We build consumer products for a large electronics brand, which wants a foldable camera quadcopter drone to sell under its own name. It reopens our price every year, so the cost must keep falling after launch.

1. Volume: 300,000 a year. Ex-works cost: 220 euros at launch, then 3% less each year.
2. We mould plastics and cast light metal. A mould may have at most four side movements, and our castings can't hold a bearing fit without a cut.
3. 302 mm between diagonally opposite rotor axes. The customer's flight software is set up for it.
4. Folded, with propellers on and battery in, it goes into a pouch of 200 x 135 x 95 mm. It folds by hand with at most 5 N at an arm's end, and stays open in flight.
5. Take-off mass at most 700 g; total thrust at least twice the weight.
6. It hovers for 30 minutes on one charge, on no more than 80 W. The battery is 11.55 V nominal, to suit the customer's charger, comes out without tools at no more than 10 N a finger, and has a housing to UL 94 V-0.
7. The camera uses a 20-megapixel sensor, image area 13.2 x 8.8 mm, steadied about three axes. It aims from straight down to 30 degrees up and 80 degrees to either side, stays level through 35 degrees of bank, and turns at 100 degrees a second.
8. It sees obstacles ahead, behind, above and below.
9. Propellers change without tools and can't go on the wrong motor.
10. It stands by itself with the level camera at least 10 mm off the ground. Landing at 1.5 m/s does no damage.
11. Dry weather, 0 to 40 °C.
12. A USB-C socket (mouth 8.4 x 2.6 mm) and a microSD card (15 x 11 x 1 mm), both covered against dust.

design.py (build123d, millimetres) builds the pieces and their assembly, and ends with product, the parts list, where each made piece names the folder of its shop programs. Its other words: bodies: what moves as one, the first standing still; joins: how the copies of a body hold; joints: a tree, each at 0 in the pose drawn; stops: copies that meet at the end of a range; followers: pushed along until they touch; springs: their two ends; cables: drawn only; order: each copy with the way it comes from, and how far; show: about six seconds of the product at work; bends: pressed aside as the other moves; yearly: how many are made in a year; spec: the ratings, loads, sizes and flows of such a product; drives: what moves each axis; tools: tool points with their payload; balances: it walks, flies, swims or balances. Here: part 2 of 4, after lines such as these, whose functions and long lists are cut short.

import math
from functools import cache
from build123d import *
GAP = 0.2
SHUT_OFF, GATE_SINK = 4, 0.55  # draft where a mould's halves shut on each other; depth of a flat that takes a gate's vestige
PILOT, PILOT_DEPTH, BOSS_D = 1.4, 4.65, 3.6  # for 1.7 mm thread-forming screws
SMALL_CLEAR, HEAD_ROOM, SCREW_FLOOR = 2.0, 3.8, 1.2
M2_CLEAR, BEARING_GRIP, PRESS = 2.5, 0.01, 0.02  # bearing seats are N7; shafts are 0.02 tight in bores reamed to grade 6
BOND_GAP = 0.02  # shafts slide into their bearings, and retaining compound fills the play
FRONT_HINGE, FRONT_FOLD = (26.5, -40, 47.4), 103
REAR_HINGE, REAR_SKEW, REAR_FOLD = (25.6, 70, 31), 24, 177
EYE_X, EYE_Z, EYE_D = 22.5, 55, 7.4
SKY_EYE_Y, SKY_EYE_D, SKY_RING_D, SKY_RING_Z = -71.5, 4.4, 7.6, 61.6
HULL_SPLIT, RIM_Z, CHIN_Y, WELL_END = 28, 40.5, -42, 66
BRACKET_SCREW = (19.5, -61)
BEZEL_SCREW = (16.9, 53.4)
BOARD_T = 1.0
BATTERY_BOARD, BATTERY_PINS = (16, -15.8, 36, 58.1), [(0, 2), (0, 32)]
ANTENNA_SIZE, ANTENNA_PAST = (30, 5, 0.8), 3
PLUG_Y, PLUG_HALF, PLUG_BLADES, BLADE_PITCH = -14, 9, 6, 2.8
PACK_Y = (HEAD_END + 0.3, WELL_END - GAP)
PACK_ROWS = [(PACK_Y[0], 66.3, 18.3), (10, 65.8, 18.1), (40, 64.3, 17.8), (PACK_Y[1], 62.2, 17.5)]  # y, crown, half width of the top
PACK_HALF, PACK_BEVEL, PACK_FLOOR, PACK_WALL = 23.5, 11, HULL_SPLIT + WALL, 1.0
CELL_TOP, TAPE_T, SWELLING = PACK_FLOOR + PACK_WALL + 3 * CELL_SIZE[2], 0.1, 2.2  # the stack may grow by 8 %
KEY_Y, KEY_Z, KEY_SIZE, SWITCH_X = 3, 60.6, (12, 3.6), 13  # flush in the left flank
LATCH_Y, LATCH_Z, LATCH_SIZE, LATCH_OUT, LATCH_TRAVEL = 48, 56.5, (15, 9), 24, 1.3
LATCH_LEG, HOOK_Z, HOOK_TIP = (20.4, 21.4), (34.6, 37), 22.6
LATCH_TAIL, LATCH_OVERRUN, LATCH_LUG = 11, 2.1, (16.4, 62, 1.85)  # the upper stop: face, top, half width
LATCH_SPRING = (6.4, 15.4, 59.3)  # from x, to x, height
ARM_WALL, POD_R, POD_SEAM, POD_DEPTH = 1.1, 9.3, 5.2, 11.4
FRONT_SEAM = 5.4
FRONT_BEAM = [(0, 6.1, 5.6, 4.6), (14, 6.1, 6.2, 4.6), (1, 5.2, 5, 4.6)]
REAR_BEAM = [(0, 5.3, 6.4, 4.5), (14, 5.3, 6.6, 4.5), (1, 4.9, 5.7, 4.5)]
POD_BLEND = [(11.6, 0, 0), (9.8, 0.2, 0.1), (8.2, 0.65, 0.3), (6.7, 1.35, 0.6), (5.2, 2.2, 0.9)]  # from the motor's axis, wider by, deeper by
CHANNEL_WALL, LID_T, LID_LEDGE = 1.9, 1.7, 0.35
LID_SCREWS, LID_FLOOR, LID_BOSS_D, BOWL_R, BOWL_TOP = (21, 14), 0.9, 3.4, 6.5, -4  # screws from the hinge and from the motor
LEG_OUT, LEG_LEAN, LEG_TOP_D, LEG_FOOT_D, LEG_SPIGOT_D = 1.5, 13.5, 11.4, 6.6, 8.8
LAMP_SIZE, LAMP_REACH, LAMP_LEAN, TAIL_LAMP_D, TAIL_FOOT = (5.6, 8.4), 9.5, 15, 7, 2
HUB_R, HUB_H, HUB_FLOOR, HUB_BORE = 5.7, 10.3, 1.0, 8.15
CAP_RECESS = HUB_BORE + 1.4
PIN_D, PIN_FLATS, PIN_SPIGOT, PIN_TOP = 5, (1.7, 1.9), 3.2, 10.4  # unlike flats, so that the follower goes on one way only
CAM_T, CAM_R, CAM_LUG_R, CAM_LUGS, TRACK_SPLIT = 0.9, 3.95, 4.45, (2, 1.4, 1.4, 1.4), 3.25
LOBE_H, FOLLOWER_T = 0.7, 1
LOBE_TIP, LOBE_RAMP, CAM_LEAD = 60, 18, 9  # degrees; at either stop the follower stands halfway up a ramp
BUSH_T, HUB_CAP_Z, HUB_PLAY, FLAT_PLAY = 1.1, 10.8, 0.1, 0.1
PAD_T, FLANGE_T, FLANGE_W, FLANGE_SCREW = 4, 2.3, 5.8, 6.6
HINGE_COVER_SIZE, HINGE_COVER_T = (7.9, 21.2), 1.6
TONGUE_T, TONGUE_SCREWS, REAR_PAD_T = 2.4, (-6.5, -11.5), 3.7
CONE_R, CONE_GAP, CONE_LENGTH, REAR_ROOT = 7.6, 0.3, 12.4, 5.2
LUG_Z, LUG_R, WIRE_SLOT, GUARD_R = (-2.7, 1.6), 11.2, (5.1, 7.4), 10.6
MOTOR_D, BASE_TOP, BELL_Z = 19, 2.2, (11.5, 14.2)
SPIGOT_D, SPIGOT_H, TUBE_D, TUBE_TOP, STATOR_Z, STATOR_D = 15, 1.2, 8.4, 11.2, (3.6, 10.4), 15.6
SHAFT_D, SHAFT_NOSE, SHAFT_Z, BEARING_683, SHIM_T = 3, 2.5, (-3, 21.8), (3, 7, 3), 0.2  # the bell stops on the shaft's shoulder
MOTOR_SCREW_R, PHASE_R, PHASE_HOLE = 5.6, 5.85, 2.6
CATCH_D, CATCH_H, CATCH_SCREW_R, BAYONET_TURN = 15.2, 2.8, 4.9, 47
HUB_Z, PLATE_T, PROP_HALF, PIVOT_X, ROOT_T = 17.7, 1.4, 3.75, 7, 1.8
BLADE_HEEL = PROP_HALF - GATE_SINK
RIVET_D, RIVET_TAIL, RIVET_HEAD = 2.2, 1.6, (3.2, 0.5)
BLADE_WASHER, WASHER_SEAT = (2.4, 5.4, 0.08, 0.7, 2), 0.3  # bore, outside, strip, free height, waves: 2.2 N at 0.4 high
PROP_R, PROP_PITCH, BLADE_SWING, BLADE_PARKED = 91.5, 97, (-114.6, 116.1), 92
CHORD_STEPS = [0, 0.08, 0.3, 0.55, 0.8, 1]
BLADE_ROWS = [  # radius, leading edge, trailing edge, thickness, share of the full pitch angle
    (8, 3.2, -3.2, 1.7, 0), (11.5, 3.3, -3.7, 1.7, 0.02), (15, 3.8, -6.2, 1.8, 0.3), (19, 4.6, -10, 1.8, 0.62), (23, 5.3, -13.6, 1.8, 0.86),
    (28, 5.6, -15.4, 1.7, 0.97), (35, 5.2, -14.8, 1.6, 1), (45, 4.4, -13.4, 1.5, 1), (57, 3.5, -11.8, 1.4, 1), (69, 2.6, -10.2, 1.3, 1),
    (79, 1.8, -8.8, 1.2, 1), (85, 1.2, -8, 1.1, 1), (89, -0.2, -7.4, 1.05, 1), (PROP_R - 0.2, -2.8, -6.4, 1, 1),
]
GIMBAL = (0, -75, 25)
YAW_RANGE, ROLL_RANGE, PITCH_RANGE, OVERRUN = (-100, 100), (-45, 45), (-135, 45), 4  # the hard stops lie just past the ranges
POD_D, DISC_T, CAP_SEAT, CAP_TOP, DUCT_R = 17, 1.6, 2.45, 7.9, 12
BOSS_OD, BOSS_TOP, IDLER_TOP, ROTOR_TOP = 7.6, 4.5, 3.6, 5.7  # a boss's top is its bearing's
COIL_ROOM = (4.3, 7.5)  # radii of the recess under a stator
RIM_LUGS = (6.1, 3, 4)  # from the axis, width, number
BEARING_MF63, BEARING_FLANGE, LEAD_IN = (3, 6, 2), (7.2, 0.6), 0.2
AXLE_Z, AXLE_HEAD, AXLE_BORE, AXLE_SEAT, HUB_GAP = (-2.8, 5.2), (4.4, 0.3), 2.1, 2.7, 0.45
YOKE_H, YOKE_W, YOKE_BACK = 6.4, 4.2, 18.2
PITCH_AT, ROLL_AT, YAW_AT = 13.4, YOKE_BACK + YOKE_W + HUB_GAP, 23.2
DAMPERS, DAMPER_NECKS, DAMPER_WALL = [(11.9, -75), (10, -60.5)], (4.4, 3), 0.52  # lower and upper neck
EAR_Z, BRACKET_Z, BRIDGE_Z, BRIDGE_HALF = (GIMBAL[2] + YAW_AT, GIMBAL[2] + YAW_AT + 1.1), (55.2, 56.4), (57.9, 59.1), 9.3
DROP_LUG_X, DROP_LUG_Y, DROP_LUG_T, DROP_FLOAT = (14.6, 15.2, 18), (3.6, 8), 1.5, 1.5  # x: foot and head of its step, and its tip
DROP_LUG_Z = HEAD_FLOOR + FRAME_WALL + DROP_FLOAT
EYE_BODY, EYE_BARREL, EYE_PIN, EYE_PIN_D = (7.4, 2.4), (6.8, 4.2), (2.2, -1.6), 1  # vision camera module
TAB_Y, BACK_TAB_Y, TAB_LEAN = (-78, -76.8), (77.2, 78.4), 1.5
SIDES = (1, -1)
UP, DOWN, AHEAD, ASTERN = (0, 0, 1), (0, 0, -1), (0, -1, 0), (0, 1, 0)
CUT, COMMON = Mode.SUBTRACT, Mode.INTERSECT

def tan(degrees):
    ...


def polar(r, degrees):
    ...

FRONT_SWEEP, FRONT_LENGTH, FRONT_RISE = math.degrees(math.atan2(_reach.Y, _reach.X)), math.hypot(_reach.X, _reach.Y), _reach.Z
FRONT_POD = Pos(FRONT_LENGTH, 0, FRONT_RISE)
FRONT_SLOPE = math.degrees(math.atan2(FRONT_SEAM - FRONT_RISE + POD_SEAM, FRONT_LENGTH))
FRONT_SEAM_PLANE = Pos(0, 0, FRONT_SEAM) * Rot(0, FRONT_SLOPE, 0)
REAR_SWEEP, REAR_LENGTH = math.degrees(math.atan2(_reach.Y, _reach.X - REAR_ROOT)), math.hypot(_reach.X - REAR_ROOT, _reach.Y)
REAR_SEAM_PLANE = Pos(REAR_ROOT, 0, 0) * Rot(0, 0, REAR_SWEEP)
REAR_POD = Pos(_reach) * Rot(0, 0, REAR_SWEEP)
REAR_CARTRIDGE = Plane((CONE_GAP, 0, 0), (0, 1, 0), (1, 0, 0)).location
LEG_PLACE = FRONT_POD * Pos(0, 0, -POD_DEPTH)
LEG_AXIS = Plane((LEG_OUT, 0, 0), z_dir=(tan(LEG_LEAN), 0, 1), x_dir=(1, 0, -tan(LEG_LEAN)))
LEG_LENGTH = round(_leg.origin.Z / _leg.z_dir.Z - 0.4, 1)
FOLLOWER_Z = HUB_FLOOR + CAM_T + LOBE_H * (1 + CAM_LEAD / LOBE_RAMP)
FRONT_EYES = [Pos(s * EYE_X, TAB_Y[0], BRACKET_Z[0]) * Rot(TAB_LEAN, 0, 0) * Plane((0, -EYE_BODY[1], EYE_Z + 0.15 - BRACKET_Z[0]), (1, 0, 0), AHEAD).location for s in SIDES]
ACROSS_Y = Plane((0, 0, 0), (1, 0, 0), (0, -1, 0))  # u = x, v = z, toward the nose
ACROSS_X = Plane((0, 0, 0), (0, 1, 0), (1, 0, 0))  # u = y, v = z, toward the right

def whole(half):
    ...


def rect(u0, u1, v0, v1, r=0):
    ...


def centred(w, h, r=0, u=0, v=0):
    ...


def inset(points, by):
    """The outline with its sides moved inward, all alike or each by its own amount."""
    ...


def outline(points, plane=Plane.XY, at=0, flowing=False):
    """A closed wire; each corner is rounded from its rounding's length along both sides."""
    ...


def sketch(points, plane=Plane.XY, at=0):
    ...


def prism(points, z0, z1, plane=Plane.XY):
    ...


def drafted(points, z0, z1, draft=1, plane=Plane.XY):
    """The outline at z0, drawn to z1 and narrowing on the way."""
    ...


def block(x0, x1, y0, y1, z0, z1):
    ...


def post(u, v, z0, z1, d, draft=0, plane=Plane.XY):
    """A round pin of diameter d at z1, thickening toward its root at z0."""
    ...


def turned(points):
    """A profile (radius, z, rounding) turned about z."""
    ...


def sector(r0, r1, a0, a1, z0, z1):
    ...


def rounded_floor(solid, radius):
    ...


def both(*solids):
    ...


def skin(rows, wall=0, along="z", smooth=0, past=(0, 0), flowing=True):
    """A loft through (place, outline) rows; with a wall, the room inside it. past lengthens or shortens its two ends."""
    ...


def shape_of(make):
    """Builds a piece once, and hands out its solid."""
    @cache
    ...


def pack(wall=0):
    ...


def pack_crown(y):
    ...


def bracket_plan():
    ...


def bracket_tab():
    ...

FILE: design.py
def bracket_gap():
    """The room in which the yaw motor floats."""
    return drafted(rect(-BRIDGE_HALF - 0.1, BRIDGE_HALF + 0.1, -95, -62.8, 4), BRACKET_Z[0] - 1, BRIDGE_Z[0], 2)


def eye_pins(place, play=0, length=3):
    """The two pins on a vision camera's back, or their holes."""
    return [place * post(s * EYE_PIN[0], EYE_PIN[1], 0.1 - EYE_BODY[1], -EYE_BODY[1] - length, EYE_PIN_D - play) for s in SIDES]


@shape_of
def make_vision_bracket():
    """One stiff plate for the forward and upward cameras."""
    low, high = BRACKET_Z
    with BuildPart() as bracket:
        extrude(sketch(bracket_plan(), at=low), high - low)
        add(drafted(rect(-BRIDGE_HALF - 1.7, BRIDGE_HALF + 1.7, -72, -66.9), high, BRIDGE_Z[1], 2))
        add(both(bracket_tab(), drafted(centred(4, 1.1, 0, EYE_X - 1, SKY_EYE_Y + EYE_BODY[0] / 2 + 0.6), low, low - 1.2, 2)))
        add([bracket_gap(), *(pin for place in FRONT_EYES for pin in eye_pins(place))], mode=CUT)
        add(both(post(EYE_X, SKY_EYE_Y, low, high, EYE_BARREL[0] + 0.1), post(*BRACKET_SCREW, low, high, SMALL_CLEAR)), mode=CUT)
        add(both(*(post(*p, low, high, DAMPER_NECKS[1]) for p in DAMPERS), post(*BEZEL_SCREW, -TAB_Y[0] + 1, -TAB_Y[1] - 1, SMALL_CLEAR - 0.2, plane=ACROSS_Y)), mode=CUT)
    return bracket.part


# ---------------------------------------------------------------- battery

def latch_window(play=GAP):
    w, h = LATCH_SIZE
    return drafted(centred(w + 2 * play, h + 2 * play, 3.6 + play, LATCH_Y, LATCH_Z), LATCH_LUG[0] - 0.2, 45, -0.6, ACROSS_X)


def key_hole():
    return drafted(centred(KEY_SIZE[0] + GAP, KEY_SIZE[1] + GAP, 2, KEY_Y, KEY_Z), 17, 45, -0.6, ACROSS_X).mirror(Plane.YZ)


def pack_room():
    """The shell's inside, rounded where the end walls meet it."""
    room = pack(PACK_WALL).solid()
    front, *_, back = room.faces().sort_by(Axis.Y)
    return room.fillet(PACK_WALL / 2, [e for e in front.edges() + back.edges() if e.center().Z > RIM_Z])


@shape_of
def make_battery_shell():
    with BuildPart() as shell:
        add(pack())
        add(pack_room(), mode=CUT)
        seat, foot, sill, board = LATCH_SPRING[0], CELL_TOP + SWELLING, LATCH_Z + LATCH_SIZE[1] / 2 + GAP, BATTERY_BOARD[3] + BOARD_T
        ribs = [drafted(rect(seat - 1.15, seat + 0.07, LATCH_Y - 3, LATCH_Y + 3), 66, foot, 0.6), block(LATCH_LUG[0], 20, LATCH_Y - 2.6, LATCH_Y + 2.6, sill - 0.05, 66)]
        for s in SIDES:  # a latch slides between two ribs and under two, and a third pair takes a hard push
            ribs += [drafted(centred(14, 1.2, 0, 17, LATCH_Y + s * (LATCH_SIZE[0] / 2 + 0.8)), 66, foot, 0.6),
                     drafted(centred(14, 1.2, 0, 17, LATCH_Y + s * 2.6), 66, sill + 0.05, 0.6),
                     drafted(rect(seat - 1, LATCH_TAIL - LATCH_OVERRUN, LATCH_Y + s * 1.5, LATCH_Y + s * 2.9), 66, foot, 0.6)]
        # two ribbed pins hold the board in place while the foam under it gives
        posts = [solid for p in BATTERY_PINS for solid in (drafted(centred(3.4, 1.15, 0, *p), 68, board, 0.6), post(*p, 68, board - BOARD_T, SCREW_HOLE - 0.2, 0.6))]
        add([rib & pack(PACK_WALL / 2) for rib in both(*ribs) + posts])
        add(both(latch_window()) + [key_hole()], mode=CUT)
    return shell.part


def tray_skin(wall=0):
    """Its corners are rounded so that the wall stays even round them."""
    rows = [(PACK_FLOOR, 21, 0.4, 0.7), (RIM_Z + GAP, 21.7, 0, 0)]
    rows = [(z, whole([(half, PACK_Y[0] + front, 1.8), (half, PACK_Y[1] - 3.4, 0.9), (half - 3, PACK_Y[1] - back, 0.9)])) for z, half, front, back in rows]
    return rounded_floor(skin(rows, wall, past=(-wall, bool(wall)), flowing=False), 1.5 * PACK_WALL - wall)


def tray_notch():
    """The room of a latch's leg; its back is the latch's stop."""
    foot = HOOK_Z[0] - GAP
    return drafted(rect(0, 25, LATCH_Y - 4.3, LATCH_Y + 4.3), foot, 46, -SHUT_OFF) & drafted(rect(LATCH_LEG[0] - LATCH_TRAVEL, 40, *PACK_Y), foot, 46, -0.6)


def plug_window():
    return prism(centred(2 * PLUG_HALF - 1, 2.4, 0.4, 0, PLUG_Y), PACK_FLOOR - 1, PACK_FLOOR + PACK_WALL + 0.5)


@shape_of
def make_battery_tray():
    """The pack's lower case, which stands in the well."""
    top, stop = RIM_Z + GAP, LATCH_LEG[0] - LATCH_TRAVEL
    with BuildPart() as tray:
        add(tray_skin())
        add(tray_skin(PACK_WALL), mode=CUT)
        add(both(prism([(20.8, top), (21.7, top - 0.01), (22.4, top), (22.35, top + 1.6), (21, top + 1.6)], -60, 14, ACROSS_Y)))
        add(both(drafted(rect(stop - 1.08, 21, LATCH_Y - 5.5, LATCH_Y + 5.5), PACK_FLOOR + 0.5, HOOK_Z[1], 0.55)))
        add(both(tray_notch()) + [plug_window()], mode=CUT)
    return tray.part


def latch_pockets():
    return [drafted(centred(3, 5.4, 1.2, s * 4.1, LATCH_Z), LATCH_OUT - 1.4, LATCH_TAIL - 1, -0.6, ACROSS_X) for s in SIDES]


@shape_of
def make_battery_latch():
    """Button, leg and hook; it slides along x, about y = 0. Its spring pushes between two stops, a lug above and a pad below, so it can't tip."""
    w, h = LATCH_SIZE
    inner, outer = LATCH_LEG
    low, high = HOOK_Z
    (_, end, z), (stop, lug, half), top = LATCH_SPRING, LATCH_LUG, LATCH_Z + h / 2
    plan = centred(w, h, 3.6, 0, LATCH_Z)
    with BuildPart() as latch:
        add(Solid.make_loft([outline(inset(plan, by), ACROSS_X, x) for by, x in ((0, inner), (0.04, LATCH_OUT - 0.8), (0.4, LATCH_OUT - 0.3), (1.4, LATCH_OUT))], ruled=True))
        add(drafted(plan, inner, LATCH_TAIL, 0.6, ACROSS_X) & drafted(rect(-9, 9, CELL_TOP + SWELLING, 70), inner, LATCH_TAIL - 1, 0.6, ACROSS_X))
        extrude(sketch([(LATCH_TAIL, z), (inner, z), (inner, top), (stop, top + 0.05), (stop, lug), (LATCH_TAIL, lug - 0.06)], ACROSS_Y), half, both=True)
        leg = [(inner, low), (outer, low), (HOOK_TIP, high - 0.4), (HOOK_TIP, high), (outer, high), (outer, RIM_Z - 1), (outer + 0.5, RIM_Z + 1), (outer + 0.5, 49.6), (22.05, 49.6), (22, 51.2), (outer + 0.4, 51.2), (outer + 0.4, 53), (inner, 53)]
        extrude(sketch(leg, ACROSS_Y), 4, both=True)
        add(drafted(rect(-1.48, 1.48, z - 4, z + 1.48, 1.4), end, LATCH_TAIL - 1, -0.6, ACROSS_X), mode=CUT)
        add(latch_pockets() + [prism(centred(9, 0.7, 0.3, 0, LATCH_Z + v), LATCH_OUT - 0.25, LATCH_OUT + 1, ACROSS_X) for v in (-1.7, 0, 1.7)], mode=CUT)
    return latch.part


KEY_LEAN = (PACK_HALF - 0.4 - PACK_ROWS[1][2]) / (PACK_BEVEL - 0.4)
KEY_FACE = Plane((PACK_ROWS[1][2] + (pack_crown(KEY_Y) - 0.4 - KEY_Z) * KEY_LEAN, 0, KEY_Z), (0, 1, 0), (1, 0, KEY_LEAN))
KEY_FLANGE = (-PACK_WALL - 0.9, -PACK_WALL - 0.1)


@shape_of
def make_power_key():
    """A soft key with a flange and a stem."""
    plan, back = centred(*KEY_SIZE, 1.9, 0, KEY_Z), KEY_FLANGE[0]
    with BuildPart() as key:
        for by, face in ((0, 0), (-1, KEY_FLANGE[1])):
            add(prism(inset(plan, by), 10, 30, ACROSS_X) & prism(centred(30, 30), back, face, KEY_FACE))
        add(post(0, KEY_Z, 20, SWITCH_X + 3, 2.6, 2, ACROSS_X))
    return key.part


# ---------------------------------------------------------------- arms and legs

def beam_rows(rows, length):
    return [(length if k == len(rows) - 1 else x, *sizes) for k, (x, *sizes) in enumerate(rows)]


def beam(rows, length):
    (x0, *root), (x1, *tip) = beam_rows(rows, length)[-2:]
    sizes = lambda x: [a + (b - a) * (x - x0) / (x1 - x0) for a, b in zip(root, tip)]
    blend = [(length - back, half + wider, up, down + deeper) for back, wider, deeper in POD_BLEND for half, up, down in [sizes(length - back)]]
    return skin([(x, whole([(half - 0.8, up, 3.6), (half, 0, 0), (half - 0.9, -down, 2.8)])) for x, half, up, down in rows[:-1] + blend], along="x")


def channel(rows, length, wall=1):
    """The wire way, open to the underside; with less than the full wall it reaches into the wall."""
    return skin([(x, whole([(half - wall * CHANNEL_WALL - 0.2, up - wall * ARM_WALL, 2.4), (half - wall * CHANNEL_WALL, -9, 0)])) for x, half, up, _ in beam_rows(rows, length)], along="x")


def lid_level(rows):
    return LID_T - rows[0][3]


def lid_room(rows, length, play=0):
    """The rebate under the channel, which the cover fills."""
    return prism([(x, s * (half - CHANNEL_WALL + LID_LEDGE - play), 0) for s in SIDES for x, half, _, _ in beam_rows(rows, length)[::s]], -12, lid_level(rows))


def pod():
    """The bowl under a motor."""
    return turned([(0, 0, 0), (POD_R - 0.15, 0, 0), (POD_R, -POD_SEAM + 0.7, 0), (POD_R, -POD_SEAM - 0.8, 0), (POD_R - 1.2, -POD_DEPTH, 1.9), (0, -POD_DEPTH, 0)])


POD_ROOM_R = 7.4


def pod_room(wall=1):
    return post(0, 0, -POD_DEPTH - 2, -(SPIGOT_H + SCREW_FLOOR * wall), 2 * (POD_ROOM_R + 0.6 * (1 - wall)), 0.6)


def motor_floor(wall=1):
    """What the channel leaves standing under the motor."""
    return post(0, 0, 4, -(SPIGOT_H + SCREW_FLOOR * wall), SPIGOT_D + 2.2 * wall, 1)


def bowl_room():
    return post(0, 0, BOWL_TOP + 1, ARM_WALL - POD_DEPTH, 2 * BOWL_R - 0.1, 0.6)


def bowl_spigot():
    """Stands in the pod and takes the leg's side loads; it is open toward the wires."""
    foot = 2 - POD_DEPTH
    return post(0, 0, foot, BOWL_TOP, 2 * POD_ROOM_R - 0.07, 0.6) & drafted(rect(-5.2, 9, -9, 9), foot, BOWL_TOP, 1)


def lid_screws(seam, rows, length):
    """Where the cover's two screws pass its inner face."""
    return [Pos((seam * Pos(x, 0, lid_level(rows))).position) for x in (LID_SCREWS[0], length - LID_SCREWS[1])]


def lid_bosses(seam, rows, length):
    room = seam * (channel(rows, length, 0.5) & block(0, length, -9, 9, lid_level(rows), 9))
    return [(place * (post(0, 0, 10, -0.3, LID_BOSS_D, 0.6) - post(0, 0, -1, 6.2, PILOT - 0.08, 0.55))) & room for place in lid_screws(seam, rows, length)]


def lid_holes(seam, rows, length):
    return [place * (post(0, 0, -1, 1, SMALL_CLEAR - 0.1) + post(0, 0, -3, -LID_FLOOR, HEAD_ROOM - 0.2)) for place in lid_screws(seam, rows, length)]


def bowl_level(seam, rows, length, play=0):
    """What belongs to the cover under a motor."""
    return seam * block(length - POD_BLEND[0][0] - 0.2 + play, length + 12, -12, 12, -20, lid_level(rows))


def motor_seat():
    holes = [post(*polar(MOTOR_SCREW_R, a), -3, 0, SMALL_CLEAR - 0.1) for a in (0, 120, 240)]
    return holes + [post(0, 0, 1, -SPIGOT_H, SPIGOT_D + 0.1), post(0, 0, 3, 0, MOTOR_D + 0.2, 10), post(0, 0, -3, 0, 7), prism(rect(-PHASE_R - 1.4, 0, -1.4, 1.4, 1.2), -3, 0)]


def cam_lugs(z0, z1, play=0, draft=0):
    """Four lugs, of which the wide one clocks the cam; with play and draft, their slots in the hub."""
    bars = [Rot(0, 0, 90 * k) * drafted(rect(CAM_R - 0.6, 6, -w / 2 - play / 2, w / 2 + play / 2), z0, z1, -draft) for k, w in enumerate(CAM_LUGS)]
    return [bar & post(0, 0, z1, z0, 2 * (CAM_LUG_R + play), draft) for bar in bars]


def hinge_bore(turn):
    """Takes the cartridge; four slots key the cam."""
    bore = post(0, 0, CONE_LENGTH + 1, HUB_FLOOR, HUB_BORE, 0.55) + cam_lugs(HUB_FLOOR, CONE_LENGTH + 0.5, 0.04, 0.55)
    bore += post(0, 0, CONE_LENGTH + 6, HUB_CAP_Z, HUB_BORE + 0.25) + post(0, 0, CONE_LENGTH + 6, CONE_LENGTH, CAP_RECESS, 1)
    return Rot(0, 0, turn) * (bore + post(0, 0, -0.5, 2, PIN_D + HUB_PLAY))


FRONT_CAM_TURN, REAR_CAM_TURN = -FRONT_FOLD / 2, REAR_FOLD / 2
FRONT_RUN = FRONT_LENGTH / math.cos(math.radians(FRONT_SLOPE)) - 0.3
COVER_START, REAR_COVER_START = HUB_R - 0.5, CONE_R + 0.6
FRONT_LID, REAR_LID = (FRONT_SEAM_PLANE, FRONT_BEAM, FRONT_RUN), (REAR_SEAM_PLANE, REAR_BEAM, REAR_LENGTH)


def front_room(wall=1):
    return [(FRONT_SEAM_PLANE * channel(FRONT_BEAM, FRONT_RUN, wall)) & (drafted(rect(COVER_START + 0.4 * wall, FRONT_LENGTH - 5, -9, 9), -14, 14, 0.6) - FRONT_POD * motor_floor(wall)), FRONT_POD * pod_room(wall)]


def front_wire_gap():
    return drafted(rect(COVER_START + 0.9, COVER_START + 4.3, 2, 8, 0.6), 4.8, -3, -0.6)


def front_lid_room(play=0):
    strip = FRONT_SEAM_PLANE * lid_room(FRONT_BEAM, FRONT_RUN, play) & block(COVER_START + 5.4 + play, 120, -12, 12, -20, 12)
    return strip + bowl_level(*FRONT_LID, 4 * play)


@cache
def front_skin():
    return ((FRONT_SEAM_PLANE * beam(FRONT_BEAM, FRONT_RUN)) & block(1, 120, -12, 12, -20, 14)) + FRONT_POD * pod()


def wire_guard():
    """Roofs the wires between arm and body, and stiffens the arm over their gap."""
    return FRONT_SEAM_PLANE * sector(HUB_R - 0.6, GUARD_R, 20, 95, 0, 1.6)


@shape_of
def make_front_arm():
    with BuildPart() as arm:
        revolve(sketch([(0, 0), (HUB_R - 0.1, 0), (HUB_R, FRONT_SEAM), (HUB_R - 0.15, HUB_H + 0.4, 0.4), (0, HUB_H + 0.4)], Plane.XZ), Axis.Z)
        add([front_skin() - front_lid_room(), wire_guard()])
        add(front_room() + [front_wire_gap(), hinge_bore(FRONT_CAM_TURN - FRONT_SWEEP)], mode=CUT)
        add([FRONT_POD * hole for hole in motor_seat()], mode=CUT)
        add(lid_bosses(*FRONT_LID))
    return arm.part


def leg_hole():
    """Fits the leaning spigot; a key stands in the leg's notch."""
    r, shift = LEG_SPIGOT_D / 2 + 0.04, ARM_WALL * tan(LEG_LEAN) / 2
    oval = Face(Wire([Edge.make_ellipse(r * math.hypot(1, tan(LEG_LEAN)) + shift, r, Plane((LEG_OUT + shift, 0, -1)))]))
    return LEG_PLACE * (Solid.extrude(oval, (0, 0, 3)) - block(5.4, 9, -1.24, 1.24, -2, 3))


@shape_of
def make_front_arm_cover():
    with BuildPart() as cover:
        add([front_skin() & front_lid_room(0.05), FRONT_POD * bowl_spigot()])
        add([FRONT_POD * bowl_room(), leg_hole(), *lid_holes(*FRONT_LID)], mode=CUT)
    return cover.part


def rear_room(wall=1):
    return [(REAR_SEAM_PLANE * channel(REAR_BEAM, REAR_LENGTH - 5, wall)) & (drafted(rect(CONE_GAP + 3, 90, WIRE_SLOT[0] + 0.1 - 0.5 * (1 - wall), 120), -10, 9, 0.6) - REAR_POD * motor_floor(wall)), REAR_POD * pod_room(wall)]


def rear_wire_gap():
    return drafted(rect(-1, REAR_ROOT + 3, *WIRE_SLOT), -0.8, -9, -0.6)


def rear_lid_room(play=0):
    strip = REAR_SEAM_PLANE * lid_room(REAR_BEAM, REAR_LENGTH, play) & block(CONE_GAP + 2.7, 90, REAR_COVER_START + play, 120, -20, 9)
    return strip + bowl_level(*REAR_LID, 4 * play)


@cache
def rear_skin():
    return ((REAR_SEAM_PLANE * beam(REAR_BEAM, REAR_LENGTH)) & block(CONE_GAP + 0.6, 90, 0.5, 120, -9, 9)) + REAR_POD * pod()


@shape_of
def make_rear_arm():
    with BuildPart() as arm:
        add(REAR_CARTRIDGE * turned([(0, 0, 0), (CONE_R, 0, 0.3), (CONE_R - 0.1, 4, 2), (HUB_R + 0.2, CONE_LENGTH, 1.2), (0, CONE_LENGTH, 0)]))
        add([rear_skin() - rear_lid_room(), prism([(CONE_GAP + 0.1, 5, 0), (CONE_GAP + 0.1, CONE_R - 0.3, 0), (2.1, LUG_R, 0), (4.4, LUG_R, 0), (4.4, 5, 0)], *LUG_Z)])
        add(rear_room() + [rear_wire_gap(), REAR_CARTRIDGE * hinge_bore(REAR_CAM_TURN)], mode=CUT)
        add([REAR_POD * hole for hole in motor_seat()], mode=CUT)
        add(lid_bosses(*REAR_LID))
        add(lid_screws(*REAR_LID)[1] * post(0, 0, -1, ANTENNA_SIZE[2], LID_BOSS_D + 1), mode=CUT)
    return arm.part


def tail_lamp_hole():
    return REAR_POD * post(0, 0, -POD_DEPTH - 1, -POD_DEPTH + 1.5, TAIL_LAMP_D + 0.1)


@shape_of
def make_rear_arm_cover():
    with BuildPart() as cover:
        add([rear_skin() & rear_lid_room(0.05), REAR_POD * bowl_spigot()])
        add([REAR_POD * bowl_room(), tail_lamp_hole(), *lid_holes(*REAR_LID)], mode=CUT)
    return cover.part


@shape_of
def make_hub_cap():
    """Hides the rear hinge's screw. The flat for its gate faces the arm's beam."""
    r, top = HUB_BORE / 2 + 0.1, CONE_LENGTH - HUB_CAP_Z
    with BuildPart() as cap:
        revolve(sketch([(r - 1, 0), (r - 0.25, 0), (r, 0.3), (r, top), (r + 0.5, top), (r - 0.5, top + 0.8, 2), (0, top + 1.1), (0, top - 0.1), (r - 1.1, top - 0.3)], Plane.XZ), Axis.Z)
        split(bisect_by=Plane.YZ.offset(CAP_RECESS / 2 - GATE_SINK), keep=Keep.BOTTOM)
    return cap.part


def leg_skin():
    return turned([(0, 2, 0), (LEG_TOP_D / 2 + 0.12, 2, 0), (LEG_FOOT_D / 2, -LEG_LENGTH, 1.4), (0, -LEG_LENGTH, 0)])


def leg_bore(wall=1.0):
    return turned([(0, 3, 0), (LEG_SPIGOT_D / 2 - 0.8 * wall, 3, 0), (LEG_FOOT_D / 2 - 0.9 * wall, 1.4 * wall - LEG_LENGTH, 0.8), (0, 1.4 * wall - LEG_LENGTH, 0)])


LEG_TOP = LEG_AXIS.location.inverse()  # the bowl's underside, seen from the leg


@shape_of
def make_leg():
    with BuildPart() as leg:
        add(leg_skin() & LEG_TOP * block(-20, 20, -20, 20, -50, 0))
        add(post(0, 0, -2, 2, LEG_SPIGOT_D) & LEG_TOP * block(-20, 20, -20, 20, -1, 1.2))
        add([leg_bore(), leg_notch()], mode=CUT)
        add(drafted(rect(-6, 0.04 - ANTENNA_SIZE[2] / 2, -0.7, 0.7), 1 - LEG_LENGTH, -11, 0.55) & leg_bore(0.6))  # the antenna is glued to this rib
    return leg.part


def leg_notch():
    return LEG_TOP * block(3.5, 9, -1.3, 1.3, -1.2, 0.3) + block(2.5, 8, -1.3, 1.3, 0, 4)

def lens_seat():
    """The bowl behind the lens, with room for the glue."""
    return Pos(0.04, 0, POD_DEPTH) * pod()


@shape_of
def make_front_lens():
    """The lamp's dome on the outside of a leg; its stem lies in the leg's notch."""
    face = Plane((LAMP_REACH + 0.7, 0, 1.2), (0, 1, 0), (1, 0, -tan(LAMP_LEAN)))
    plan = centred(*LAMP_SIZE, 2.7)
    with BuildPart() as lens:
        add(Solid.make_loft([Pos(x, 0, 0) * outline(inset(plan, by), face) for by, x in ((-0.15, -6), (0, -1.1), (0.3, -0.4), (1, 0))], ruled=True))
        add([lens_seat(), LEG_AXIS.location * leg_skin(), block(-9, 6, -9, 9, -9, 9)], mode=CUT)
        add(block(5.2, 8.4, -1.2, 1.2, -1.1, -0.05))
    return lens.part


@shape_of
def make_rear_lens():
    """The lamp's window, which stands out as a small foot."""
    r = TAIL_LAMP_D / 2
    with BuildPart() as lens:
        revolve(sketch([(0, -TAIL_FOOT), (r - 1.2, -TAIL_FOOT, 1), (r, 0), (r, ARM_WALL), (r + 0.9, ARM_WALL), (r + 0.9, ARM_WALL + 0.8), (r - 1, ARM_WALL + 0.8), (r - 1.1, 0.3), (r - 2, 1.1 - TAIL_FOOT), (0, 1.1 - TAIL_FOOT)], Plane.XZ), Axis.Z)
    return lens.part


# ---------------------------------------------------------------- hinge cartridge

END_SCREW_DEPTH, HINGE_FOOT = 5.7, -PAD_T - FLANGE_T
BUSH_Z = HUB_H - BUSH_T
BUSH_D = round(HUB_BORE + 2 * (BUSH_Z - HUB_FLOOR) * tan(0.55) - HUB_PLAY + 0.02, 2)


def pin_flats(z0, z1, play=0):
    return [block(-3, 3, s * (flat + play / 2), s * 3, z0, z1) for s, flat in zip(SIDES, PIN_FLATS)]


def hinge_pin(foot):
    """Round where the hub runs, flatted where the follower slides; its spigot pilots the bush and is tapped M2."""
    r, spigot = PIN_D / 2, PIN_SPIGOT / 2
    pin = turned([(0, foot), (r, foot), (r, BUSH_Z - 0.3), (r - 0.3, BUSH_Z), (spigot, BUSH_Z), (spigot, PIN_TOP - 0.15), (spigot - 0.1, PIN_TOP), (0, PIN_TOP)])
    return pin - pin_flats(HUB_FLOOR + CAM_T + 0.4, 12)


def end_hole():
    """The tap drill goes deeper than the thread."""
    low = PIN_TOP - END_SCREW_DEPTH
    return turned([(0, low - 0.48, 0), (0.8, low, 0), (0.8, low + 1, 0), (1, low + 1, 0), (1, PIN_TOP, 0), (0, PIN_TOP, 0)])


@shape_of
def make_front_hinge_shaft():
    with BuildPart() as shaft:
        with BuildSketch(Plane.XY.offset(-PAD_T)):
            SlotCenterToCenter(2 * FLANGE_SCREW, FLANGE_W, rotation=90)
            with Locations((0, FLANGE_SCREW), (0, -FLANGE_SCREW)):
                Circle(1, mode=CUT)
        extrude(amount=-FLANGE_T)
        add(hinge_pin(-PAD_T))
        add([end_hole(), Pos(0, 0, HINGE_FOOT + PIN_TOP) * Rot(180, 0, 0) * end_hole()], mode=CUT)
    return shaft.part


@shape_of
def make_hinge_cover():
    """The rounded plate under a shoulder; it sits on the front hinge's flange, about whose underside it is drawn."""
    with BuildPart() as cover:
        add(drafted(centred(*HINGE_COVER_SIZE, 3.2), FLANGE_T - 0.1, -HINGE_COVER_T, 0.6))
        fillet(cover.edges().group_by(Axis.Z)[0], 0.7)
        with BuildSketch():
            SlotCenterToCenter(2 * FLANGE_SCREW, FLANGE_W + 0.1, rotation=90)
        extrude(amount=FLANGE_T, mode=CUT)
        add([post(0, s * FLANGE_SCREW, 0, -0.55, 2.6, 3) for s in SIDES], mode=CUT)  # room for the hinge screws' tips
        with Locations(Plane((0, 0, -HINGE_COVER_T), z_dir=DOWN)):
            CounterSinkHole(1.1, 2.3, counter_sink_angle=90)
    return cover.part


@shape_of
def make_rear_hinge_shaft():
    with BuildPart() as shaft:
        extrude(sketch(rect(-2.6, 2.6, TONGUE_SCREWS[1] - CONE_GAP - 2.4, -1, 0.8), ACROSS_Y), TONGUE_T / 2, both=True)
        revolve(sketch([(0, -1.9), (3.6, -1.9), (4, -1.6), (4, 0), (0, 0)], Plane.XZ), Axis.Z)
        add(hinge_pin(0))
        add([end_hole()] + [post(0, u - CONE_GAP, -2, 2, 2, plane=ACROSS_Y) for u in TONGUE_SCREWS], mode=CUT)
    return shaft.part


def lobes(tip):
    """Two lobes with helical ramps, standing on z = 0: one on the outer track, and opposite it one on the inner."""
    ramp = [(tip / 6, LOBE_H), (tip / 2, LOBE_H), (tip / 2 + 1.2 * LOBE_RAMP, -0.2 * LOBE_H)]
    rows = [(-a, z) for a, z in ramp[::-1]] + ramp
    wedge = Solid.make_loft([outline(rect(2, 5, -0.4, z), Plane.XZ).rotate(Axis.Z, a) for a, z in rows], ruled=True)
    return [wedge - post(0, 0, -1, 1, 2 * TRACK_SPLIT + GAP), wedge.rotate(Axis.Z, 180) & post(0, 0, -1, 1, 2 * TRACK_SPLIT - GAP)]


def hinge_cam(fold):
    """Its lobes end in a ramp at either stop, so that the spring presses the arm on the stop both open and folded."""
    with BuildPart() as cam:
        add([post(0, 0, 0, CAM_T, 12)] + [Pos(0, 0, CAM_T) * lobe for lobe in lobes(fold + 2 * (CAM_LEAD - LOBE_RAMP) - LOBE_TIP)])
        revolve(sketch(rect(PIN_D / 2 + 0.06, CAM_R, 0, 2), Plane.XZ), Axis.Z, mode=COMMON)
        add(cam_lugs(0, CAM_T))
    return cam.part


@shape_of
def make_front_cam():
    return hinge_cam(FRONT_FOLD)


@shape_of
def make_rear_cam():
    return hinge_cam(REAR_FOLD)


@shape_of
def make_follower():
    with BuildPart() as follower:
        add([post(0, 0, 0, FOLLOWER_T, 12)] + [Rot(180, 0, 0) * lobe for lobe in lobes(LOBE_TIP)])
        Cylinder(CAM_R, 4, mode=COMMON)
        add(post(0, 0, -1, 2, PIN_D + HUB_PLAY) - pin_flats(0, 3, FLAT_PLAY), mode=CUT)
    return follower.part


@shape_of
def make_hinge_bush():
    """Sintered bronze: seat of the spring, and the hub's outer bearing."""
    with BuildPart() as bush:
        revolve(sketch(rect(PIN_SPIGOT / 2 + 0.02, BUSH_D / 2, 0, BUSH_T + 0.2), Plane.XZ), Axis.Z)
    return bush.part


# Springs: wire, outer diameter, active coils, free length, fitted length
HINGE_SPRING = (1.1, 7.6, 2, 8.2, round(BUSH_Z - FOLLOWER_Z - FOLLOWER_T, 2))  # music wire, pressed solid once; 80 N at either stop
CATCH_SPRING, SPRING_SEAT = (0.4, 4.2, 3, 7.1, 4.9), BELL_Z[1] - 0.5
CATCH_LEG = (1.35, 5.8, 1.15, 1.55)  # from x, to x, from y, to y: beside the catch's screw, under its ear
LATCH_COIL = (0.4, 2.8, 11, 11.9, round(LATCH_SPRING[1] - LATCH_SPRING[0], 2))  # 4 N at rest, 6 N pressed


def coil(wire, outer, coils, free, fitted):
    with BuildPart() as spring:
        revolve(sketch(rect(outer / 2 - wire, outer / 2, 0, fitted), Plane.XZ), Axis.Z)
    return spring.part


@shape_of
def make_hinge_spring():
    return coil(*HINGE_SPRING)


@shape_of
def make_catch_spring():
    """A leg of the lowest coil lies in the bell's groove, where the catch traps it."""
    with BuildPart() as spring:
        add(coil(*CATCH_SPRING))
        add(block(*CATCH_LEG, 0, CATCH_SPRING[0]))
    return spring.part


@shape_of
def make_latch_spring():
    return coil(*LATCH_COIL)


# ---------------------------------------------------------------- propeller motors

SEAT_D, BEARING_W = BEARING_683[1] - BEARING_GRIP, BEARING_683[2]
BASE_RIM, BASE_GROOVE = MOTOR_D / 2 - 0.2, (0.7, 1.3, 0.4)
BASE_OUTSIDE = [(SPIGOT_D / 2 - 0.3, -SPIGOT_H), (SPIGOT_D / 2, 0.3 - SPIGOT_H), (SPIGOT_D / 2, 0), (BASE_RIM, 0), (BASE_RIM, BASE_GROOVE[0]), (BASE_RIM - BASE_GROOVE[2], BASE_GROOVE[0]),
                (BASE_RIM - BASE_GROOVE[2], BASE_GROOVE[1]), (BASE_RIM, BASE_GROOVE[1]), (BASE_RIM, BASE_TOP), (TUBE_D / 2 + 0.3, BASE_TOP), (TUBE_D / 2 + 0.3, STATOR_Z[0]), (TUBE_D / 2, STATOR_Z[0]),
                (TUBE_D / 2, TUBE_TOP - 0.2), (TUBE_D / 2 - 0.2, TUBE_TOP)]
BASE_BORE = 6.2


@shape_of
def make_motor_base():
    seats = [(SEAT_D / 2, TUBE_TOP), (SEAT_D / 2, TUBE_TOP - BEARING_W), (BASE_BORE / 2, TUBE_TOP - BEARING_W), (BASE_BORE / 2, BEARING_W - SPIGOT_H), (SEAT_D / 2, BEARING_W - SPIGOT_H), (SEAT_D / 2, -SPIGOT_H)]
    with BuildPart() as base:
        revolve(sketch(BASE_OUTSIDE + seats, Plane.XZ), Axis.Z)
        with BuildSketch(Plane.XY.offset(-SPIGOT_H)):
            with PolarLocations(MOTOR_SCREW_R, 3):
                Circle(0.8)
            with Locations((-PHASE_R, 0)):
                Circle(PHASE_HOLE / 2)
        extrude(amount=SPIGOT_H + BASE_TOP, mode=CUT)
    return base.part


BELL_SPIGOT, BELL_FOOT, BELL_UNDER, BELL_SEAM = MOTOR_D - 1.03, 10.5, 12.4, 0.3


def bell_windows():
    return [sector(3.6, 7, a, a + 46, BELL_UNDER - 0.5, BELL_Z[1] + 1) for a in (32, 102, 212, 282)]


@shape_of
def make_motor_bell():
    """Spigot, shoulder and bore run true to each other. With its ring glued on, the rotor is balanced to G6.3 with putty under the rim."""
    low, top = BELL_Z
    r = MOTOR_D / 2
    with BuildPart() as bell:
        revolve(sketch([(0, TUBE_TOP), (2.15, TUBE_TOP), (2.2, low + 0.1), (2.9, low + 0.1), (3, BELL_UNDER), (7.7, BELL_UNDER, 0.4), (7.85, BELL_FOOT), (BELL_SPIGOT / 2 - 0.15, BELL_FOOT), (BELL_SPIGOT / 2, BELL_FOOT + 0.15),
                        (BELL_SPIGOT / 2, low), (r - 0.2, low), (r, low + BELL_SEAM), (r - 0.05, top - 1.2, 0.5), (r - 1.3, top, 0.4), (0, top)], Plane.XZ), Axis.Z)
        add(bell_windows() + [post(0, 0, TUBE_TOP, top, SHAFT_NOSE), post(0, 0, top, SPRING_SEAT, CATCH_SPRING[1] + 0.1, 3)], mode=CUT)
        add(drafted(inset(rect(*CATCH_LEG), -0.05), top, SPRING_SEAT, 3), mode=CUT)
        add([post(s * CATCH_SCREW_R, 0, BELL_UNDER, top, 1.6) for s in SIDES], mode=CUT)
    return bell.part


CLIP_GROOVE, CLIP_Z = (2.3, 0.65), -SPIGOT_H - SHIM_T  # DIN 6799 2.3
JOURNAL_D = SHAFT_D - BOND_GAP


@shape_of
def make_motor_shaft():
    r, nose, (low, top), (neck, width) = JOURNAL_D / 2, (SHAFT_NOSE + PRESS) / 2, SHAFT_Z, CLIP_GROOVE
    with BuildPart() as shaft:
        revolve(sketch([(0, low), (r - 0.2, low), (r, low + 0.2), (r, CLIP_Z - width), (neck / 2, CLIP_Z - width), (neck / 2, CLIP_Z), (r, CLIP_Z),
                        (r, TUBE_TOP), (nose, TUBE_TOP), (nose, top - 0.3), (nose - 0.3, top), (0, top)], Plane.XZ), Axis.Z)
    return shaft.part


def wound_stator(bore, outer, teeth, low, high, overhang):
    """A bought lamination stack with a coil on each tooth."""
    yoke, shoe = bore / 2 + 0.6, outer / 2 - 0.45
    with BuildPart() as stator:
        revolve(sketch(rect(bore / 2, yoke, low, high), Plane.XZ), Axis.Z)
        width = 2 * yoke * tan(180 / teeth) - 0.3
        tooth = sector(shoe, outer / 2, -150 / teeth, 150 / teeth, low, high) + block(yoke - 0.2, shoe + 0.1, -0.5, 0.5, low, high)
        tooth += prism(rect(-width / 2, width / 2, low - overhang, high + overhang, overhang), yoke + 0.1, shoe - 0.25, ACROSS_X)
        with PolarLocations(0, teeth):
            add(tooth)
    return stator.part


@shape_of
def make_motor_stator():
    return wound_stator(TUBE_D + 0.04, STATOR_D, 12, *STATOR_Z, 0.9)


@shape_of
def make_motor_rotor():
    """The bought steel flux ring with its 14 magnets."""
    inner = MOTOR_D / 2 - 0.5
    with BuildPart() as rotor:
        revolve(sketch(rect(inner, MOTOR_D / 2, BASE_TOP + 0.4, BELL_Z[0]), Plane.XZ), Axis.Z)
        with PolarLocations(0, 14):
            add(sector(STATOR_D / 2 + 0.25, inner + 0.1, -10.5, 10.5, *STATOR_Z))
    return rotor.part


# ---------------------------------------------------------------- propellers

LUG_T, HOOK_T, SEAT_DEPTH, EAR_T = 1.0, 1.0, 0.4, 1.2
WIDE_LUG, LONG_LUG = (2.4, 5.3), (1.5, 6.2)  # width and reach, anticlockwise and clockwise: neither enters the other's catch
HOOK_SPAN = (56, 116)


def catch_hook(width):
    """A hook with its end stop, and the lip that keeps the lug seated."""
    under = CATCH_H - HOOK_T
    span = lambda z0, z1: sector(PROP_HALF + 0.25, CATCH_D / 2 - 0.6, *HOOK_SPAN, z0, z1)
    return span(under, CATCH_H) + (span(0, under) & block(width / 2 + 0.1, 9, 0, 9, 0, 9)) + (span(under - SEAT_DEPTH, under) & block(-9, -width / 2 - 0.1, 0, 9, 0, 9))


def short_entry():
    """Fills the way in beyond the wide lug's reach."""
    return [sector(WIDE_LUG[1] + 0.3, CATCH_D / 2 - 0.6, HOOK_SPAN[1], 90 + BAYONET_TURN + 19, 0, CATCH_H)]


def narrow_entry():
    """Two cheeks that leave only the long lug's width: the hook's lip drawn out, and a rib."""
    way, half, wall = Rot(0, 0, 90 + BAYONET_TURN), LONG_LUG[0] / 2 + 0.15, CATCH_D / 2 - 0.6
    lip = sector(PROP_HALF + 0.25, wall, HOOK_SPAN[1], 90 + BAYONET_TURN, CATCH_H - HOOK_T - SEAT_DEPTH, CATCH_H)
    return [lip - way * block(0, 9, -half, half, 0, 9), way * block(PROP_HALF + 0.7, wall - 0.3, half, half + 0.85, 0, CATCH_H)]


def bayonet_catch(width, entry):
    """As for a rotor that turns anticlockwise: drag holds the lugs against the end stops."""
    with BuildPart() as catch:
        revolve(sketch([(CATCH_D / 2 - 1, 0), (CATCH_D / 2, 0), (CATCH_D / 2 - 0.1, CATCH_H, 0.3), (CATCH_D / 2 - 1, CATCH_H)], Plane.XZ), Axis.Z)
        with PolarLocations(0, 2):
            add([catch_hook(width), *entry, prism(rect(CATCH_SCREW_R - 1.65, CATCH_D / 2 - 0.6, -1.7, 1.7, 1.2), 0, EAR_T)])
        add([post(s * CATCH_SCREW_R, 0, 0, EAR_T, 1.7) for s in SIDES], mode=CUT)
    return catch.part


@shape_of
def make_catch():
    return bayonet_catch(WIDE_LUG[0], short_entry())


POST_D, PLATE_Z = 6.2, HUB_Z + PLATE_T + ROOT_T + 0.1


def prop_hub(width, reach):
    lug_top = BELL_Z[1] + CATCH_H - HOOK_T
    foot = lug_top - LUG_T
    with BuildPart() as hub:
        with BuildSketch(Plane.XY.offset(HUB_Z)):
            SlotCenterToCenter(2 * PIVOT_X, 2 * PROP_HALF)
        extrude(amount=PLATE_T)
        add([post(0, 0, HUB_Z, foot, POST_D - 0.1, 1), post(0, 0, HUB_Z + PLATE_T, PLATE_Z, POST_D), post(0, 0, PLATE_Z, PLATE_Z + PLATE_T, 4.8)])
        add([block(-width / 2, width / 2, -reach, reach, foot, lug_top), block(-width / 2, width / 2, -PROP_HALF, PROP_HALF, foot, HUB_Z)])
        add([post(0, 0, foot, PLATE_Z + PLATE_T, SHAFT_NOSE + PRESS + 0.1), post(0, 0, foot - 0.1, SPRING_SEAT + CATCH_SPRING[4], CATCH_SPRING[1] + 0.2, 0.6)], mode=CUT)
        for s in SIDES:
            add([post(s * PIVOT_X, 0, HUB_Z, PLATE_Z, RIVET_TAIL + 0.05), post(s * PIVOT_X, 0, HUB_Z, HUB_Z + RIVET_HEAD[1], RIVET_HEAD[0] + 0.2)], mode=CUT)
    return hub.part


@shape_of
def make_prop_hub():
    return prop_hub(*WIDE_LUG)


@shape_of
def make_clockwise_hub():
    return prop_hub(*LONG_LUG)


@shape_of
def make_hub_plate():
    with BuildPart() as plate:
        with BuildSketch():
            SlotCenterToCenter(2 * PIVOT_X, 2 * PROP_HALF)
        extrude(amount=PLATE_T)
        fillet(plate.edges().group_by(Axis.Z)[-1], 0.7)
        Hole(2.45)
        with Locations((PIVOT_X, 0, PLATE_T), (-PIVOT_X, 0, PLATE_T)):
            CounterBoreHole((RIVET_D + 0.05) / 2, RIVET_HEAD[0] / 2 + 0.1, RIVET_HEAD[1])
    return plate.part


RIVET_LENGTH = PLATE_Z + PLATE_T - HUB_Z


@shape_of
def make_blade_rivet():
    """As set: its shoulder stands on the hub and keeps the blade free; the tail is upset after fitting."""
    (head_d, head_h), r = RIVET_HEAD, RIVET_D / 2
    top = RIVET_LENGTH
    with BuildPart() as rivet:
        revolve(sketch([(0, 0), (head_d / 2 - 0.3, 0), (head_d / 2 - 0.3, head_h), (RIVET_TAIL / 2, head_h), (RIVET_TAIL / 2, PLATE_T), (r, PLATE_T), (r, top - head_h), (head_d / 2, top - head_h), (head_d / 2, top, 0.15), (0, top)], Plane.XZ), Axis.Z)
    return rivet.part


def blade_stations():
    """For each section: its plane, with x along the chord toward the leading edge, and its sizes."""
    stations = []
    for r, lead, trail, thick, share in BLADE_ROWS:
        angle = share * math.atan(PROP_PITCH / (2 * math.pi * max(r, 26)))
        stations.append((Plane((r - PIVOT_X, 0, 0), (0, math.cos(angle), math.sin(angle)), (1, 0, 0)), lead, trail, thick, share * 0.045 * (lead - trail)))
    return stations


def camber_line(lead, trail, camber):
    return [(lead + (trail - lead) * t, camber * (4 * t * (1 - t) - 0.8)) for t in CHORD_STEPS]


def aerofoil(plane, lead, trail, thick, camber):
    line, halves = camber_line(lead, trail, camber), (0.41, 0.24 + 0.24 * thick, thick / 2, 0.1 + 0.4 * thick, 0.3 + 0.16 * thick, 0.41)
    upper, lower = ([plane.from_local_coords((u, v + s * h)) for (u, v), h in zip(line, halves)] for s in SIDES)
    spline = lambda points: Edge.make_spline(points, parameters=CHORD_STEPS)
    return Wire([spline(upper), Edge.make_line(upper[-1], lower[-1]), spline(lower), Edge.make_line(lower[0], upper[0])])


@shape_of
def make_blade():
    """Turns anticlockwise; the pivot is at the origin, the tip toward +x. A flat on the heel keeps the gate clear of the hub."""
    with BuildPart() as blade:
        Cylinder(PROP_HALF - 0.1, ROOT_T)
        split(bisect_by=Plane.YZ.offset(-BLADE_HEEL))
        add(Solid.make_loft([aerofoil(*station) for station in blade_stations()]))
        with Locations((0, 0, ROOT_T / 2)):
            CounterBoreHole(RIVET_D / 2 + 0.08, BLADE_WASHER[1] / 2 + 0.1, WASHER_SEAT)
    return blade.part


# ---------------------------------------------------------------- gimbal and camera, about the point where the axes meet

# Each motor's frame: z from its disc toward its cap, x along its cable duct
PITCH_PODS = [Plane((s * PITCH_AT, 0, 0), (0, 1, 0), (s, 0, 0)).location for s in SIDES]
ROLL_POD = Plane((0, ROLL_AT, 0), (0, 0, 1), (0, 1, 0)).location
YAW_POD = Plane((0, 0, YAW_AT), (0, 1, 0), (0, 0, 1)).location
DUCT_HALF, BEAM_HALF, STOP_R, PITCH_TOPS, CAP_WALL = 2.6, 3.7, (5.6, 7), (BOSS_TOP, IDLER_TOP), 1.02


def motor_disc(top=BOSS_TOP):
    r, seat, seam = POD_D / 2, top - BEARING_FLANGE[1], DISC_T - 0.4
    disc = turned([(0, 0), (r, 0), (r, seam), (r - 0.4, DISC_T), (r - 1.05, DISC_T), (r - 1.1, CAP_SEAT), (BOSS_OD / 2, CAP_SEAT), (BOSS_OD / 2, seat), (0, seat)])
    return disc + block(r - 2, DUCT_R + 0.2, -DUCT_HALF, DUCT_HALF, 0, DISC_T)


def rim_lugs(play=0, draft=3):
    """Where a disc's rim stands in the recess: it centres the cap and keys the Hall ring.."""
    start, width, count = RIM_LUGS
    lug = drafted(rect(start - play, POD_D / 2, -width / 2 - play, width / 2 + play, 0.3), DISC_T - GAP, BOSS_TOP, draft)
    return [Rot(0, 0, (k + 0.5) * 360 / count) * lug for k in range(count)]


def coil_room(draft=3):
    """Sunk round the stator's shoulder, for the coils' end turns and the Hall ring."""
    (inner, outer), top = COIL_ROOM, CAP_SEAT + GAP
    lean = (top - DISC_T) * tan(draft)
    return turned([(inner, DISC_T), (outer, DISC_T), (outer + lean, top), (inner - lean, top)]) - rim_lugs(draft=draft)


def bearing_bore(top=BOSS_TOP, paired=False):
    """Reamed through; each bearing goes in from its own side, by a lead-in, until its flange stops it. Of an axis's two flange seats, one is faced to size from the other."""
    r, low, high = (BEARING_MF63[1] - BEARING_GRIP) / 2, BEARING_FLANGE[1], top - BEARING_FLANGE[1]
    foot = [(r + LEAD_IN, -1), (r + LEAD_IN, low), (r, low + LEAD_IN)] if paired else [(r, -1)]
    return turned([(0, -1), *foot, (r, high - LEAD_IN), (r + LEAD_IN, high), (0, high)])


FLANGE_ROOM = BEARING_FLANGE[0] + 0.3


def ear_plan():
    (x, _), (u, v), reach = *((x, y - GIMBAL[1]) for x, y in DAMPERS), DAMPER_NECKS[0] / 2 + 1.1
    return [(x + reach, -reach, 3), (x + reach, reach, 3), (9, 7, 0), (u + reach, 7, 0), (u + reach, v + reach, 2.9), (u - reach + 0.6, v + reach, 2.4), (3, 11.8, 0)]


def yaw_stop():
    """A lug under the plate's front."""
    reach = 180 - YAW_RANGE[1] - OVERRUN - math.degrees(math.asin(BEAM_HALF / STOP_R[0]))
    return sector(*STOP_R, -90 - reach, -90 + reach, YAW_AT - 2.2, YAW_AT + 0.5)


def under_drop_lug():
    """The room in which a lug floats over the head's floor."""
    (foot, crest, tip), (front, back) = DROP_LUG_X, DROP_LUG_Y
    low, under, step = EAR_Z[0] - GIMBAL[2], DROP_LUG_Z - GIMBAL[2], crest - foot
    plan = rect(crest, tip + step, front, back)
    return Solid.make_loft([outline(inset(plan, -step), at=low), outline(plan, at=under)], ruled=True)


def drop_lug():
    """Reaches over the head's floor, and stops the gimbal in a hard landing before the dampers pull out of the plate.."""
    low, top = EAR_Z[0] - GIMBAL[2], DROP_LUG_Z + DROP_LUG_T - GIMBAL[2]
    bar = drafted(rect(POD_D / 2 - 2, DROP_LUG_X[2], *DROP_LUG_Y, 0.8), low, top, 2)
    return bar - under_drop_lug() - post(0, 0, top, low + DISC_T, POD_D + 2 * GAP, 20)


@shape_of
def make_gimbal_plate():
    low, high = (z - GIMBAL[2] for z in EAR_Z)
    with BuildPart() as plate:
        add(YAW_POD * motor_disc())
        extrude(sketch(whole(ear_plan()), at=low), high - low, dir=UP)
        add([yaw_stop(), *both(drop_lug())])
        add(YAW_POD * coil_room(), mode=CUT)
        add(both(*(post(x, y - GIMBAL[1], low, high, DAMPER_NECKS[0]) for x, y in DAMPERS)), mode=CUT)
        add(YAW_POD * (bearing_bore(paired=True) + post(0, 0, -0.5, BEARING_FLANGE[1], FLANGE_ROOM, 3)), mode=CUT)
    return plate.part


# The beam is cranked: its hub clears the camera's corners at every pitch and roll, and its back floats 1.8 under the frame
YAW_HUB, YAW_BEAM, COLUMN_HALF, GROOVE_ROOF = (YAW_AT + AXLE_Z[0], YAW_AT - 1), (16, 19.2), 6.4, 17.4
BEAM_UNDER = [(2.4, YAW_HUB[0], 0), (10, YAW_BEAM[0], 0)]
COLUMN_HOLE = POD_D / 2 + 1.5  # the leads pass the column this far over the roll axis, in a sleeve


def column_slot():
    return post(0, COLUMN_HOLE, -ROLL_AT - 2, -ROLL_AT + 0.2, AXLE_BORE, 1.5, ACROSS_Y)


def under_yaw_beam():
    """The room ahead of the column, whose face leans for the die, with the leads' groove."""
    low, hub = YAW_BEAM[0], YAW_HUB[0]
    room = prism([(ROLL_AT + 0.15 - z * tan(1), z, 0) for z in (-10, low)] + BEAM_UNDER[::-1] + [(-20, hub, 0), (-20, -10, 0)], -20, 20, ACROSS_X)
    groove = prism([(0, 10), (0, hub), (5, hub), (11, GROOVE_ROOF), (30, GROOVE_ROOF), (30, 10)], -3, 3, ACROSS_X) & drafted(rect(-1.6, 1.6, 1, ROLL_AT - 0.2), low - 1, YAW_AT, 2)
    return room + groove


@shape_of
def make_yaw_arm():
    low, high = YAW_BEAM
    flanks = whole([(COLUMN_HALF - back * tan(1.5), ROLL_AT + DISC_T + along, 0) for along, back in ((-DISC_T, 0), (0, 0), (4, 4))])  # drafted for the slide
    with BuildPart() as arm:
        add(ROLL_POD * motor_disc())
        add(drafted(rect(-COLUMN_HALF, COLUMN_HALF, ROLL_AT - 0.8, ROLL_AT + DISC_T), 3, high, 1.5) + prism(rect(-6.1, 6.1, ROLL_AT + 0.5, ROLL_AT + DISC_T - 0.01), 3, DUCT_R + 1))
        add(prism([(ROLL_AT + 0.5, DUCT_R + 0.3, 0), (ROLL_AT + 4.6, DUCT_R + 0.3, 0.6), (ROLL_AT + 4.2, high, 3), (ROLL_AT + 0.5, high, 0)], -9, 9, ACROSS_X) & drafted(flanks, 3, 22, 1.5))
        crank = prism([(-5, 0, 0), (30, 0, 0), (30, high, 0), (12.4, high, 1.5), (STOP_R[1], YAW_HUB[1], 1), (-5, YAW_HUB[1], 0)], -9, 9, ACROSS_X)
        add(drafted(whole([(BEAM_HALF + 0.1, -3.5, 3.2), (BEAM_HALF + 0.1, 8, 3), (5.9, ROLL_AT + 0.6, 0)]), low, YAW_AT, 1) & crank)
        add(post(0, 0, YAW_HUB[1], YAW_AT - HUB_GAP, 6))
        add([under_yaw_beam(), ROLL_POD * coil_room(), ROLL_POD * post(0, 0, -0.5, BEARING_FLANGE[1], FLANGE_ROOM)], mode=CUT)
        add([ROLL_POD * bearing_bore(paired=True), post(0, 0, YAW_HUB[0] - 0.1, YAW_AT, AXLE_SEAT), column_slot()], mode=CUT)
    return arm.part


def yoke_plan():
    out, back = PITCH_AT + YOKE_W, YOKE_BACK + YOKE_W
    half = [(6, YOKE_BACK, 0), (PITCH_AT, YOKE_BACK, 4), (PITCH_AT, 7, 0), (PITCH_AT + DISC_T - 0.02, 7, 0), (PITCH_AT + DISC_T - 0.02, DUCT_R + 0.3, 0), (out, DUCT_R + 0.3, 0), (out, back, 8.2)]
    return whole([(5, ROLL_AT + AXLE_Z[0], 0), *half])


def yoke_groove():
    """The leads lie in this groove under each arm."""
    x, y = PITCH_AT + YOKE_W / 2 + 0.1, YOKE_BACK + YOKE_W / 2
    plan = [(x - 0.75, DUCT_R - 1, 0), (x + 0.75, DUCT_R - 1, 0), (x + 0.75, y + 0.75, 6.9), (3.6, y + 0.75, 0), (3.6, YOKE_BACK - 1, 0), (6.6, YOKE_BACK - 1, 0), (6.6, y - 0.75, 0), (x - 0.75, y - 0.75, 5.4)]
    return drafted(plan, 0.4, -YOKE_H / 2 - 0.5, -2) - block(0, PITCH_AT + DISC_T, 0, DUCT_R + 0.4, -9, 9)


def between_discs():
    """The camera's room; the discs' faces lean for the die."""
    lean = PITCH_AT + POD_D / 2 * tan(1.2)
    return prism(whole([(lean, -POD_D / 2, 0), (PITCH_AT + 0.01, 0, 0), (lean, POD_D / 2, 0)]), -DUCT_R - 0.3, 10, ACROSS_Y)


TAB_HALF = 9  # degrees


def pitch_stops():
    """Two lugs in the idler housing, for the cable reel's tab."""
    reach = 180 - (PITCH_RANGE[1] - PITCH_RANGE[0]) / 2 - OVERRUN - TAB_HALF
    return [PITCH_PODS[1] * sector(*STOP_R, a, a + 24, CAP_SEAT - 0.2, AXLE_Z[1]) for a in (reach - 24, -reach)]


@shape_of
def make_yoke():
    with BuildPart() as yoke:
        add([drafted(yoke_plan(), 0, s * YOKE_H / 2, 2) for s in SIDES] + [place * motor_disc(top) for place, top in zip(PITCH_PODS, PITCH_TOPS)] + pitch_stops())
        add([between_discs(), PITCH_PODS[0] * coil_room()], mode=CUT)
        add(both(yoke_groove()) + [place * bearing_bore(top) for place, top in zip(PITCH_PODS, PITCH_TOPS)] + [ROLL_POD * post(0, 0, -6, 0, AXLE_SEAT)], mode=CUT)
    return yoke.part
